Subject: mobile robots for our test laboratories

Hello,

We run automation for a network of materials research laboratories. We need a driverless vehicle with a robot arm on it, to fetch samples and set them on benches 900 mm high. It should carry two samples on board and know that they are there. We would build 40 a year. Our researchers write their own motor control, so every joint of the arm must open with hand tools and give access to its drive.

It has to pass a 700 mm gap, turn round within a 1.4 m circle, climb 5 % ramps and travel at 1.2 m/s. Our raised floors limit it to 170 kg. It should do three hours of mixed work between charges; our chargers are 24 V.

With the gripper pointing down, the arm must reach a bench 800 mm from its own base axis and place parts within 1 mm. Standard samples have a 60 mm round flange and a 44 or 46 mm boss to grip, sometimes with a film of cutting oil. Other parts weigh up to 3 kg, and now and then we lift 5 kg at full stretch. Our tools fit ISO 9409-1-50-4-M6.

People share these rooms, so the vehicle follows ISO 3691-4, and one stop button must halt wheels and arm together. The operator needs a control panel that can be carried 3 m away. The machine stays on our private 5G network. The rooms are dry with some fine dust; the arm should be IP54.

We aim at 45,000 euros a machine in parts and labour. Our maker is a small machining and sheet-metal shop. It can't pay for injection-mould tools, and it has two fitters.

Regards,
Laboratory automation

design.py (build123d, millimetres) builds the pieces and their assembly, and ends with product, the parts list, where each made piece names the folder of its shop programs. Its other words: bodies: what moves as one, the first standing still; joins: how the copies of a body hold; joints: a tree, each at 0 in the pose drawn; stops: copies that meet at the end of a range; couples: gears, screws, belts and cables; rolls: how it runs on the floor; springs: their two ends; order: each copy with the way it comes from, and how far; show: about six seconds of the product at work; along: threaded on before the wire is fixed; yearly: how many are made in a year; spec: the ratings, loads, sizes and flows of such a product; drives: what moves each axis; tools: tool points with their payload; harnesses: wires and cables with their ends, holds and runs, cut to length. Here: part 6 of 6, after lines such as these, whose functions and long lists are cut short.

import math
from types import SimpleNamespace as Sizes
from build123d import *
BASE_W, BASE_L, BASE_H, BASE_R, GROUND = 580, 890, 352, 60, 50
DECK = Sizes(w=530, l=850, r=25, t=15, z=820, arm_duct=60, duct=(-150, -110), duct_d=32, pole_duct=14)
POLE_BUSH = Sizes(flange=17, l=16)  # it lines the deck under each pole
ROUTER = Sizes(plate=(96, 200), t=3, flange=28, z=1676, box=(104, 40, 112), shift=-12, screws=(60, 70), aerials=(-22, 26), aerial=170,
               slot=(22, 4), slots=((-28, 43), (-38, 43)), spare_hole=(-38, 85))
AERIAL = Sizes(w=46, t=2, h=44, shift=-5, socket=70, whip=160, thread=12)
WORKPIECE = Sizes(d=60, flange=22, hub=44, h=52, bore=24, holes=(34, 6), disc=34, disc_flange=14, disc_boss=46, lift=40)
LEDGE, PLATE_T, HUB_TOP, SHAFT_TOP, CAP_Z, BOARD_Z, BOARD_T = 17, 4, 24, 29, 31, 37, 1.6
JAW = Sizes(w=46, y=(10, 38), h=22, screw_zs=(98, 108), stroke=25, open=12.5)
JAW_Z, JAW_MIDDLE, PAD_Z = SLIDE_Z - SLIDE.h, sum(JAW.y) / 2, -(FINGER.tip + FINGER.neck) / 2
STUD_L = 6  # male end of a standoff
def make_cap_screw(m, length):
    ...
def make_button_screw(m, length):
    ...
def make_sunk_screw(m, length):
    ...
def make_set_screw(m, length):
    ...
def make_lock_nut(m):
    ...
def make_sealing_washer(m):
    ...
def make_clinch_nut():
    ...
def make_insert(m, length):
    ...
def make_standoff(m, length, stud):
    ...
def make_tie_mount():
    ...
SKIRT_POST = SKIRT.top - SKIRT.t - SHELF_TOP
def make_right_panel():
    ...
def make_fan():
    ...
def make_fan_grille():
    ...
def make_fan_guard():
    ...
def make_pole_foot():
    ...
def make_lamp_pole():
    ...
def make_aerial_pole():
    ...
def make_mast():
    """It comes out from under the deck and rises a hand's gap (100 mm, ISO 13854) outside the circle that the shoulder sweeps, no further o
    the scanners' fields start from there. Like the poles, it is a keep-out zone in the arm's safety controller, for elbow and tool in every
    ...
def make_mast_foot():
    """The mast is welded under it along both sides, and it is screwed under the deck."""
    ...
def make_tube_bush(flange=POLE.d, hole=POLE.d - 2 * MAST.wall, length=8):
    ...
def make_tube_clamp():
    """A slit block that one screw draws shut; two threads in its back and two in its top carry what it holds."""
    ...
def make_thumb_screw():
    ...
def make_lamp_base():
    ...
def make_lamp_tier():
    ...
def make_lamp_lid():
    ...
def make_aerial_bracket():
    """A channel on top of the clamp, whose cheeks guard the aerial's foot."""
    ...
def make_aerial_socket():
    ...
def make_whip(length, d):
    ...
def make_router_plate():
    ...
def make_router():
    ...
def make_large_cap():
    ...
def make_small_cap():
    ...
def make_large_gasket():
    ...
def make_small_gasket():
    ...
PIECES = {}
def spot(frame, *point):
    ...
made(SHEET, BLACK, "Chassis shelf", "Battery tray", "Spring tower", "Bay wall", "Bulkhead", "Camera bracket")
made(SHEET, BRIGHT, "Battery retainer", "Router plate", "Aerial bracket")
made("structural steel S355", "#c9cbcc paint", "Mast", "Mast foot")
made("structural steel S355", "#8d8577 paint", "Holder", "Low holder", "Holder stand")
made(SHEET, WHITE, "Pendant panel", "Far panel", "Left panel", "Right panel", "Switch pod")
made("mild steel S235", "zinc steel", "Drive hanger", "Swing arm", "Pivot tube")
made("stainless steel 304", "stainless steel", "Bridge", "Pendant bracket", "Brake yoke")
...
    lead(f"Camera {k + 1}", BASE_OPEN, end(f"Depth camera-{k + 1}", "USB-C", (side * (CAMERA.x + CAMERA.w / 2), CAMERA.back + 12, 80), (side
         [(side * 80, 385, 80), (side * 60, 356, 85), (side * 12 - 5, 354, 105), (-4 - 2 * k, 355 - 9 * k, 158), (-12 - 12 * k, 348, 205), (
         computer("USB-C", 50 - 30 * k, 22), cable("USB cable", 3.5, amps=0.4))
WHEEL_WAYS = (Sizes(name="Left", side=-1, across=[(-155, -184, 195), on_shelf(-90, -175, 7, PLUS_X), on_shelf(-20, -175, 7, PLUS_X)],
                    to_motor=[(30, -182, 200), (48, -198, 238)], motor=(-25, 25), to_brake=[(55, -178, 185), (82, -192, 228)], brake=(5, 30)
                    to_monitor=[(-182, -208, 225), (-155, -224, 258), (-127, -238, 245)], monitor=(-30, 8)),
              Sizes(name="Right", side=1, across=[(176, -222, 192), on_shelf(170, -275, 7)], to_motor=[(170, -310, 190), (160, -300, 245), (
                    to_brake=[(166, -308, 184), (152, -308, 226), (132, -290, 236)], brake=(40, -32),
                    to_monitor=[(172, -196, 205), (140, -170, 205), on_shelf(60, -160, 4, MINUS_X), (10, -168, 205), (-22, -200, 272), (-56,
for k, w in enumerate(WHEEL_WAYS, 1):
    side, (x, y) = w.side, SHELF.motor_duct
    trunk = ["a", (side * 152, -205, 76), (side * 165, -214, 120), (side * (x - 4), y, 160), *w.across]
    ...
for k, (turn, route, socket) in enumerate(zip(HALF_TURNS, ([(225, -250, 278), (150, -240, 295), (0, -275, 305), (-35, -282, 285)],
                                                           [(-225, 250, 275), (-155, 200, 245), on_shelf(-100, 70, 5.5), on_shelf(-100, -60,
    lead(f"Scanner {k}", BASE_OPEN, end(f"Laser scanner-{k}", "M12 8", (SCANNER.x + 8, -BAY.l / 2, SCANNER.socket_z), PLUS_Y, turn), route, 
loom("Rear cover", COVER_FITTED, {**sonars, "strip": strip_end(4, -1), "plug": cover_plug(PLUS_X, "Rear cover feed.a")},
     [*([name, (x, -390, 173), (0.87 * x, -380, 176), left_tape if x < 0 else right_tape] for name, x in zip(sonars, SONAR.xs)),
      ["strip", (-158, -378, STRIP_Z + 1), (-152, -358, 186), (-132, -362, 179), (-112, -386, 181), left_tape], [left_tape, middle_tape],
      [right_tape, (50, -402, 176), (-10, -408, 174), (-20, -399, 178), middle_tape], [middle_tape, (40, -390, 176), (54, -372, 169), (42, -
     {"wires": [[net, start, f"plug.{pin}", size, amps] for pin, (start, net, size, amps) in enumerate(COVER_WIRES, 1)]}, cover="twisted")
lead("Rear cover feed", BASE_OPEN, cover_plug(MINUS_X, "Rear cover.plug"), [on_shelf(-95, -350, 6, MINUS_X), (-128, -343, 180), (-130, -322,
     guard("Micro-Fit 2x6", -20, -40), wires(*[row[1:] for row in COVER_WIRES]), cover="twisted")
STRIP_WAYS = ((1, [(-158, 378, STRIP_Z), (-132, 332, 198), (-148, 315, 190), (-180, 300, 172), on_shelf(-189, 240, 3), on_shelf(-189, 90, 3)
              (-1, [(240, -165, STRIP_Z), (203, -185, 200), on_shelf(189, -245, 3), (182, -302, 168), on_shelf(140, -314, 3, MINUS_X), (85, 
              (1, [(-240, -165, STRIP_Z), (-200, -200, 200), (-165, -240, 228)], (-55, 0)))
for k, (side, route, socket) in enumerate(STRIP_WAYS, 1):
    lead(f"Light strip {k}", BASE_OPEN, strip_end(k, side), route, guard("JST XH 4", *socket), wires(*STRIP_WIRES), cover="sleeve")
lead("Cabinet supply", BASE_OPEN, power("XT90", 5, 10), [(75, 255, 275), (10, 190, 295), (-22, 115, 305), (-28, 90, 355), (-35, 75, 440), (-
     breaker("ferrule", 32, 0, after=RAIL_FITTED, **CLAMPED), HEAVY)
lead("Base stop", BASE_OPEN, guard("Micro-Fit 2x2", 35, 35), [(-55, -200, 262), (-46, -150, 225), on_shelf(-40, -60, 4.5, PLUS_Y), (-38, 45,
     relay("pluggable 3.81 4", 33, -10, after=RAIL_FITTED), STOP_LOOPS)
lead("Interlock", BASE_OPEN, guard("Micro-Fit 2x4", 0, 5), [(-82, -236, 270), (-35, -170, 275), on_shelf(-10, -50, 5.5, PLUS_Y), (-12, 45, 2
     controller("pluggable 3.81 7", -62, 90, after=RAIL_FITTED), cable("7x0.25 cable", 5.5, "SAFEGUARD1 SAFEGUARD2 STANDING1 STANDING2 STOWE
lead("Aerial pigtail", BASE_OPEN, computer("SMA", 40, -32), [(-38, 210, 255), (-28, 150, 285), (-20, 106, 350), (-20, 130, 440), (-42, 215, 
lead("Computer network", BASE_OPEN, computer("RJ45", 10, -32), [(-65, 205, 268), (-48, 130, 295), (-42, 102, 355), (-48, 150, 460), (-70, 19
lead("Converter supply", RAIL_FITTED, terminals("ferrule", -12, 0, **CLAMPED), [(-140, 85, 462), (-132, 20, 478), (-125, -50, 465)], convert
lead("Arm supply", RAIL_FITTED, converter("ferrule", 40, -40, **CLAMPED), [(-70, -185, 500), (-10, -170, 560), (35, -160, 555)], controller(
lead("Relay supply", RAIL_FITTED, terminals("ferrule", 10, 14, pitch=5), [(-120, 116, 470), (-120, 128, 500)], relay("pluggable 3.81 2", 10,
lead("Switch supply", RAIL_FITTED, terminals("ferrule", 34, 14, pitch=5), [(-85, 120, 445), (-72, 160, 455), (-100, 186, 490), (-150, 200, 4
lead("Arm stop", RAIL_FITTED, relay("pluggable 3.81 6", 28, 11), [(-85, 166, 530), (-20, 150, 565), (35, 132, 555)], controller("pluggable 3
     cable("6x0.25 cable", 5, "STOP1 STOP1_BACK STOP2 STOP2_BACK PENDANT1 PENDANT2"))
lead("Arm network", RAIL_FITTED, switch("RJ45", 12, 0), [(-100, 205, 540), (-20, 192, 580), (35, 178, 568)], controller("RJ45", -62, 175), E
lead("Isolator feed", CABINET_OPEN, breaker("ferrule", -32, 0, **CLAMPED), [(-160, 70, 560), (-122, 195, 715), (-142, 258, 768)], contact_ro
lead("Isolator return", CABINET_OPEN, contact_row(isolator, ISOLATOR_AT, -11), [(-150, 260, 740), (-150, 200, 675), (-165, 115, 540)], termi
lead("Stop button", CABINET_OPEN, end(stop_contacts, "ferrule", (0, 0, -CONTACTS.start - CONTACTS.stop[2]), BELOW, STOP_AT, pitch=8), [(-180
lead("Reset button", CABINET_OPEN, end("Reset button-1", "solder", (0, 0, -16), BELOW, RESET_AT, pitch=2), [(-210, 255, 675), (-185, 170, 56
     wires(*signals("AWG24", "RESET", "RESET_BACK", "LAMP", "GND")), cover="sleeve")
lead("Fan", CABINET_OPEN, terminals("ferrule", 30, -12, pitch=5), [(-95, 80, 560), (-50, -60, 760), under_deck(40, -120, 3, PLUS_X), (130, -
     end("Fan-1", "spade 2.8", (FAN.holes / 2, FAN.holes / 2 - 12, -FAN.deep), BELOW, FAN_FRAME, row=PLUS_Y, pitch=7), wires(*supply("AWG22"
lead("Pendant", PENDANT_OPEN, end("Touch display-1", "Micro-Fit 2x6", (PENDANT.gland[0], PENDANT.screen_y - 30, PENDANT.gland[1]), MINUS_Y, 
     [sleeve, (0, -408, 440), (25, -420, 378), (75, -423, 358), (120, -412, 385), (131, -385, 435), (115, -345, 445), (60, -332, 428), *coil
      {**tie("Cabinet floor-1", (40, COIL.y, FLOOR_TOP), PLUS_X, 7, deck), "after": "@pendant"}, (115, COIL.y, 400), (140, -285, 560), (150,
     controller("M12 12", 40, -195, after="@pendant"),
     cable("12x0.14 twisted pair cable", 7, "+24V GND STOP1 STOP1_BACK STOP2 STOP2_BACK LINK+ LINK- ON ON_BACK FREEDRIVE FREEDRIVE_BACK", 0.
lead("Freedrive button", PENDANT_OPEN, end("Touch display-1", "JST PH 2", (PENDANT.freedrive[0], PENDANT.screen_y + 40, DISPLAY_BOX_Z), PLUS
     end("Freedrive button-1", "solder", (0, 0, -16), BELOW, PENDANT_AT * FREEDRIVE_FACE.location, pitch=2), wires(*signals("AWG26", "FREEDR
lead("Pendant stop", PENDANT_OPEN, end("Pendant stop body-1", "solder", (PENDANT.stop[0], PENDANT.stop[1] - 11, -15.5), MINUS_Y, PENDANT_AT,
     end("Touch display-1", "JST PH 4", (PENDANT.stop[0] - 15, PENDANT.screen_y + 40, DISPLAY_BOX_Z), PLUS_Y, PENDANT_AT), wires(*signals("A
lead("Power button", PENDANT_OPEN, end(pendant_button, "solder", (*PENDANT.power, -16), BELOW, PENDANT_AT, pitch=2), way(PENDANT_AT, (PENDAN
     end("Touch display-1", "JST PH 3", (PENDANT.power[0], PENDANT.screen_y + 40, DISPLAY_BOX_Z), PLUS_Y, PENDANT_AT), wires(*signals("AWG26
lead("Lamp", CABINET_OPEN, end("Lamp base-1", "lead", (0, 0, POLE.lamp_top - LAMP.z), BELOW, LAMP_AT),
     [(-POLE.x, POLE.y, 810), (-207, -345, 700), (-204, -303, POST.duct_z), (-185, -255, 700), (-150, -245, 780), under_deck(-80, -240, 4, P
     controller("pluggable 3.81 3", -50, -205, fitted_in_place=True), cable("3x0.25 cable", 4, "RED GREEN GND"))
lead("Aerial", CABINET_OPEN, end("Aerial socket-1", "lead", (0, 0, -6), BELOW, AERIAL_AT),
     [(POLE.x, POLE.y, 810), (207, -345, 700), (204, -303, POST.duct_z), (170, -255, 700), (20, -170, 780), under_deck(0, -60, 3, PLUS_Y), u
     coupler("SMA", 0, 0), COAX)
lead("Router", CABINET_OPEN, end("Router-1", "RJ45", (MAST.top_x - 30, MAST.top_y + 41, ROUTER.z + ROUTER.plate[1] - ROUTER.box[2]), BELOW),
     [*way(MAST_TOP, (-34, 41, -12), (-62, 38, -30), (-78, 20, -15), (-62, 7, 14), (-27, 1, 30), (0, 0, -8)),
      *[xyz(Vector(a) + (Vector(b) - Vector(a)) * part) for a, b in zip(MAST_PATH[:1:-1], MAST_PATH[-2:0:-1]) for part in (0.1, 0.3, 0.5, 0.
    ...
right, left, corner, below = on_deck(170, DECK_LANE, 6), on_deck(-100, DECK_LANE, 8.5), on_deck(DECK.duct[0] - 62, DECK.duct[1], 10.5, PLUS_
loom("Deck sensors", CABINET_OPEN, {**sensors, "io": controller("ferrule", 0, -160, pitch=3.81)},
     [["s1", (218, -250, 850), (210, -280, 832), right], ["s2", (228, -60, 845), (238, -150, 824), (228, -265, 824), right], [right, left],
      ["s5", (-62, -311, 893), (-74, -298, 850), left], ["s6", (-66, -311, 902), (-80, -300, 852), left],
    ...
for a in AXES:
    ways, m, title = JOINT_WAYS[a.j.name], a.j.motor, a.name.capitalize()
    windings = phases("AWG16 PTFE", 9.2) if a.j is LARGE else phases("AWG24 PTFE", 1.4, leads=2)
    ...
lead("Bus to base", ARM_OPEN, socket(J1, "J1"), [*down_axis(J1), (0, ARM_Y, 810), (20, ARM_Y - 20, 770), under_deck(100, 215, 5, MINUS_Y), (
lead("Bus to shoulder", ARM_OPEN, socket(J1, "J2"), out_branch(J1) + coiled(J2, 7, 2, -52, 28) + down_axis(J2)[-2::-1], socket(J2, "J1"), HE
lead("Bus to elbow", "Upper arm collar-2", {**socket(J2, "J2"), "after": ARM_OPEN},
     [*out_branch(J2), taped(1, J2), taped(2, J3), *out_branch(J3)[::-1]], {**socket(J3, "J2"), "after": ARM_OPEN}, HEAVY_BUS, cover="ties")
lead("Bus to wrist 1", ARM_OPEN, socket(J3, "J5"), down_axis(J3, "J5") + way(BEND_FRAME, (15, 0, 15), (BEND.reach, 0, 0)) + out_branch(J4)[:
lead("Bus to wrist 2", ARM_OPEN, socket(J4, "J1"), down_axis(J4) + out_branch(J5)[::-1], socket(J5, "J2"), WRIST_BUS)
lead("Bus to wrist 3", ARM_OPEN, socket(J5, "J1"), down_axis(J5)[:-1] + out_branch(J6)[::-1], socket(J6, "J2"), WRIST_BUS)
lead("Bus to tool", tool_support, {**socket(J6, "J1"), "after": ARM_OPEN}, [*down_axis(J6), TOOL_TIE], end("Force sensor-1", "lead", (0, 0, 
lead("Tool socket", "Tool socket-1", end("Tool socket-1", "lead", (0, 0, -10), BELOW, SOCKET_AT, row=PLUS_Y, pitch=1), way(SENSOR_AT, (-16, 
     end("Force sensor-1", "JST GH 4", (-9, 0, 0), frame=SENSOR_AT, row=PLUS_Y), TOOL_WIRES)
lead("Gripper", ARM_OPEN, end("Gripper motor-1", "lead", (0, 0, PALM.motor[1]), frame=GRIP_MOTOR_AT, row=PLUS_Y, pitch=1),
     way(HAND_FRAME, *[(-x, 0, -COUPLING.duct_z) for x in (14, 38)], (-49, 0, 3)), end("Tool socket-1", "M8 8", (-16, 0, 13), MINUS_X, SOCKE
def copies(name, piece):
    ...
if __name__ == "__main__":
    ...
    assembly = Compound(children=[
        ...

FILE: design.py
        *copies("Large gasket", make_large_gasket()),  # Large gasket
        *copies("Large cap", make_large_cap()),  # Large cap
        *copies("Small gasket", make_small_gasket()),  # Small gasket
        *copies("Small cap", make_small_cap()),  # Small cap
        *copies("Pole bush", make_tube_bush(POLE_BUSH.flange, DECK.pole_duct, POLE_BUSH.l)),  # Pole bush
        *copies("Pole foot", make_pole_foot()),  # Pole foot
        *copies("Lamp pole", make_lamp_pole()),  # Lamp pole
        *copies("Aerial pole", make_aerial_pole()),  # Aerial pole
        *copies("Mast", make_mast()),  # Mast
        *copies("Mast foot", make_mast_foot()),  # Mast foot
        *copies("Lamp base", make_lamp_base()),  # Lamp base
        *copies("Green lamp tier", make_lamp_tier()),  # Green lamp tier
        *copies("Red lamp tier", make_lamp_tier()),  # Red lamp tier
        *copies("Lamp lid", make_lamp_lid()),  # Lamp lid
        *copies("Tube clamp", make_tube_clamp()),  # Tube clamp
        *copies("Thumb screw", make_thumb_screw()),  # Thumb screw
        *copies("Aerial bracket", make_aerial_bracket()),  # Aerial bracket
        *copies("Aerial socket", make_aerial_socket()),  # Aerial socket
        *copies("Aerial whip", make_whip(AERIAL.whip, 11)),  # Aerial whip
        *copies("Tube bush", make_tube_bush()),  # Tube bush
        *copies("Router plate", make_router_plate()),  # Router plate
        *copies("Router", make_router()),  # Router
        *copies("Router aerial", make_whip(ROUTER.aerial, 14)),  # Router aerial
        *copies("Right panel", make_right_panel()),  # Right panel
        *copies("Fan", make_fan()),  # Fan
        *copies("Fan guard", make_fan_guard()),  # Fan guard
        *copies("Fan grille", make_fan_grille()),  # Fan grille
        *copies("Tie mount", make_tie_mount()),  # Tie mount
        *copies("Button screw M3x6", make_button_screw(3, 6)),  # Button screw M3x6
        *copies("Button screw M4x10", make_button_screw(4, 10)),  # Button screw M4x10
        *copies("Button screw M4x6", make_button_screw(4, 6)),  # Button screw M4x6
        *copies("Button screw M5x10", make_button_screw(5, 10)),  # Button screw M5x10
        *copies("Button screw M5x8", make_button_screw(5, 8)),  # Button screw M5x8
        *copies("Button screw M6x10", make_button_screw(6, 10)),  # Button screw M6x10
        *copies("Button screw M6x12", make_button_screw(6, 12)),  # Button screw M6x12
        *copies("Button screw M6x25", make_button_screw(6, 25)),  # Button screw M6x25
        *copies("Cap screw M3x10", make_cap_screw(3, 10)),  # Cap screw M3x10
        *copies("Cap screw M3x12", make_cap_screw(3, 12)),  # Cap screw M3x12
        *copies("Cap screw M3x25", make_cap_screw(3, 25)),  # Cap screw M3x25
        *copies("Cap screw M3x35", make_cap_screw(3, 35)),  # Cap screw M3x35
        *copies("Cap screw M3x45", make_cap_screw(3, 45)),  # Cap screw M3x45
        *copies("Cap screw M3x8", make_cap_screw(3, 8)),  # Cap screw M3x8
        *copies("Cap screw M4x10", make_cap_screw(4, 10)),  # Cap screw M4x10
        *copies("Cap screw M4x12", make_cap_screw(4, 12)),  # Cap screw M4x12
        *copies("Cap screw M4x16", make_cap_screw(4, 16)),  # Cap screw M4x16
        *copies("Cap screw M4x45", make_cap_screw(4, 45)),  # Cap screw M4x45
        *copies("Cap screw M4x6", make_cap_screw(4, 6)),  # Cap screw M4x6
        *copies("Cap screw M4x8", make_cap_screw(4, 8)),  # Cap screw M4x8
        *copies("Cap screw M5x12", make_cap_screw(5, 12)),  # Cap screw M5x12
        *copies("Cap screw M5x16", make_cap_screw(5, 16)),  # Cap screw M5x16
        *copies("Cap screw M5x35", make_cap_screw(5, 35)),  # Cap screw M5x35
        *copies("Cap screw M6x10", make_cap_screw(6, 10)),  # Cap screw M6x10
        *copies("Cap screw M6x12", make_cap_screw(6, 12)),  # Cap screw M6x12
        *copies("Cap screw M6x16", make_cap_screw(6, 16)),  # Cap screw M6x16
        *copies("Cap screw M6x20", make_cap_screw(6, 20)),  # Cap screw M6x20
        *copies("Cap screw M8x20", make_cap_screw(8, 20)),  # Cap screw M8x20
        *copies("Cap screw M8x25", make_cap_screw(8, 25)),  # Cap screw M8x25
        *copies("Clinch nut M6", make_clinch_nut()),  # Clinch nut M6
        *copies("Insert M3", make_insert(3, 6)),  # Insert M3
        *copies("Insert M5", make_insert(5, 10)),  # Insert M5
        *copies("Lock nut M4", make_lock_nut(4)),  # Lock nut M4
        *copies("Lock nut M8", make_lock_nut(8)),  # Lock nut M8
        *copies("Sealing washer M3", make_sealing_washer(3)),  # Sealing washer M3
        *copies("Sealing washer M4", make_sealing_washer(4)),  # Sealing washer M4
        *copies("Set screw M2x3", make_set_screw(2, 3)),  # Set screw M2x3
        *copies("Set screw M6x8", make_set_screw(6, 8)),  # Set screw M6x8
        *copies("Standoff M3x12", make_standoff(3, 12, STUD_L)),  # Standoff M3x12
        *copies("Standoff M3x16", make_standoff(3, 16, STUD_L + PLATE_T)),  # Standoff M3x16
        *copies("Standoff M4x16", make_standoff(4, 16, STUD_L + PLATE_T)),  # Standoff M4x16
        *copies("Standoff M4x22", make_standoff(4, 22, STUD_L)),  # Standoff M4x22
        *copies("Standoff M5x25", make_standoff(5, SKIRT_POST, STUD_L)),  # Standoff M5x25
        *copies("Sunk screw M3x10", make_sunk_screw(3, 10)),  # Sunk screw M3x10
        *copies("Sunk screw M3x8", make_sunk_screw(3, 8)),  # Sunk screw M3x8
        *copies("Sunk screw M4x10", make_sunk_screw(4, 10)),  # Sunk screw M4x10
        *copies("Sunk screw M4x12", make_sunk_screw(4, 12)),  # Sunk screw M4x12
        *copies("Sunk screw M4x16", make_sunk_screw(4, 16)),  # Sunk screw M4x16
        *copies("Sunk screw M4x20", make_sunk_screw(4, 20)),  # Sunk screw M4x20
        *copies("Sunk screw M6x20", make_sunk_screw(6, 20)),  # Sunk screw M6x20
        *copies("Sunk screw M6x30", make_sunk_screw(6, 30)),  # Sunk screw M6x30
    ])


def arm_to(angles, seconds, **more):
    return {"move": {**{a.name: angle for a, angle in zip(AXES, angles)}, **more}, "seconds": seconds}


RAISED, AT_STATION = (0, 7, 15, 22, 0, 0), (85, -15, 38, 23, 0, -75)
OVER_NEST, NEAR_NEST, IN_NEST = (18.7, 8.9, 5.3, 42.7, 36.5, -18.3), (15.4, 8.6, -0.1, 34.7, 38, -14.5), (12.3, 7.7, -4.2, 27.4, 39.3, -11)
ON_DISC = (WORKPIECE.disc_boss / 2 - JAW.open) / PER_DEGREE

product = {
    "name": "Mobile manipulator: differential-drive base, control cabinet and six-axis collaborative arm",
    "yearly": 40,
    "pieces": PIECES,
    "bodies": BODIES,
    "joins": JOINS,
    "joints": JOINTS,
    "stops": STOPS,
    "couples": COUPLES,
    "springs": SPRINGS,
    "drives": DRIVES,
    # The arm's 5 kg include the 1.6 kg gripper, which leaves 3.4 kg for steady work. Drives and brakes are sized with all 5 kg in the pads:
    # so far out, shoulder and wrists work between their gears' rated and repeated peak torque.
    "tools": [{"on": "Gripper palm-1", "at": spot(HAND_FRAME, 0, 0, PAD_Z), "payload_kg": 5}],
    "rolls": {"along": [0, 1, 0], "wheels": [["left wheel", "Wheel tread-1"], ["right wheel", "Wheel tread-2"], *([f"castor roll {k}", f"Castor wheel-{k}"] for k in (1, 2, 3, 4))]},
    "harnesses": HARNESSES,
    "order": ORDER[0],
    "show": [
        {"move": {"roll": 500}, "seconds": 1.2},
        arm_to(RAISED, 0.5, grip=math.ceil(-JAW.open / PER_DEGREE)),
        arm_to(OVER_NEST, 0.7, grip=math.floor((JAW.stroke - JAW.open) / PER_DEGREE)),
        arm_to(NEAR_NEST, 0.25),
        arm_to(IN_NEST, 0.3),
        {"move": {"grip": ON_DISC}, "seconds": 0.2},
        arm_to(NEAR_NEST, 0.45, **{"workpiece disc": WORKPIECE.lift}),
        arm_to(IN_NEST, 0.45, **{"workpiece disc": 0}),
        {"move": {"grip": ON_DISC + 12}, "seconds": 0.2},
        arm_to(NEAR_NEST, 0.25),
        arm_to(OVER_NEST, 0.25),
        arm_to(AT_STATION, 1.2),
        arm_to(RAISED, 1.1, grip=0),
        arm_to((0,) * 6, 0.5),
    ],
    "spec": {"grams": 145000,  # an estimate: base 67 kg, arm 20.6 kg, and the filled cabinet with its fixtures
             "size": [BASE_W, None, None], "volts": 24},
}
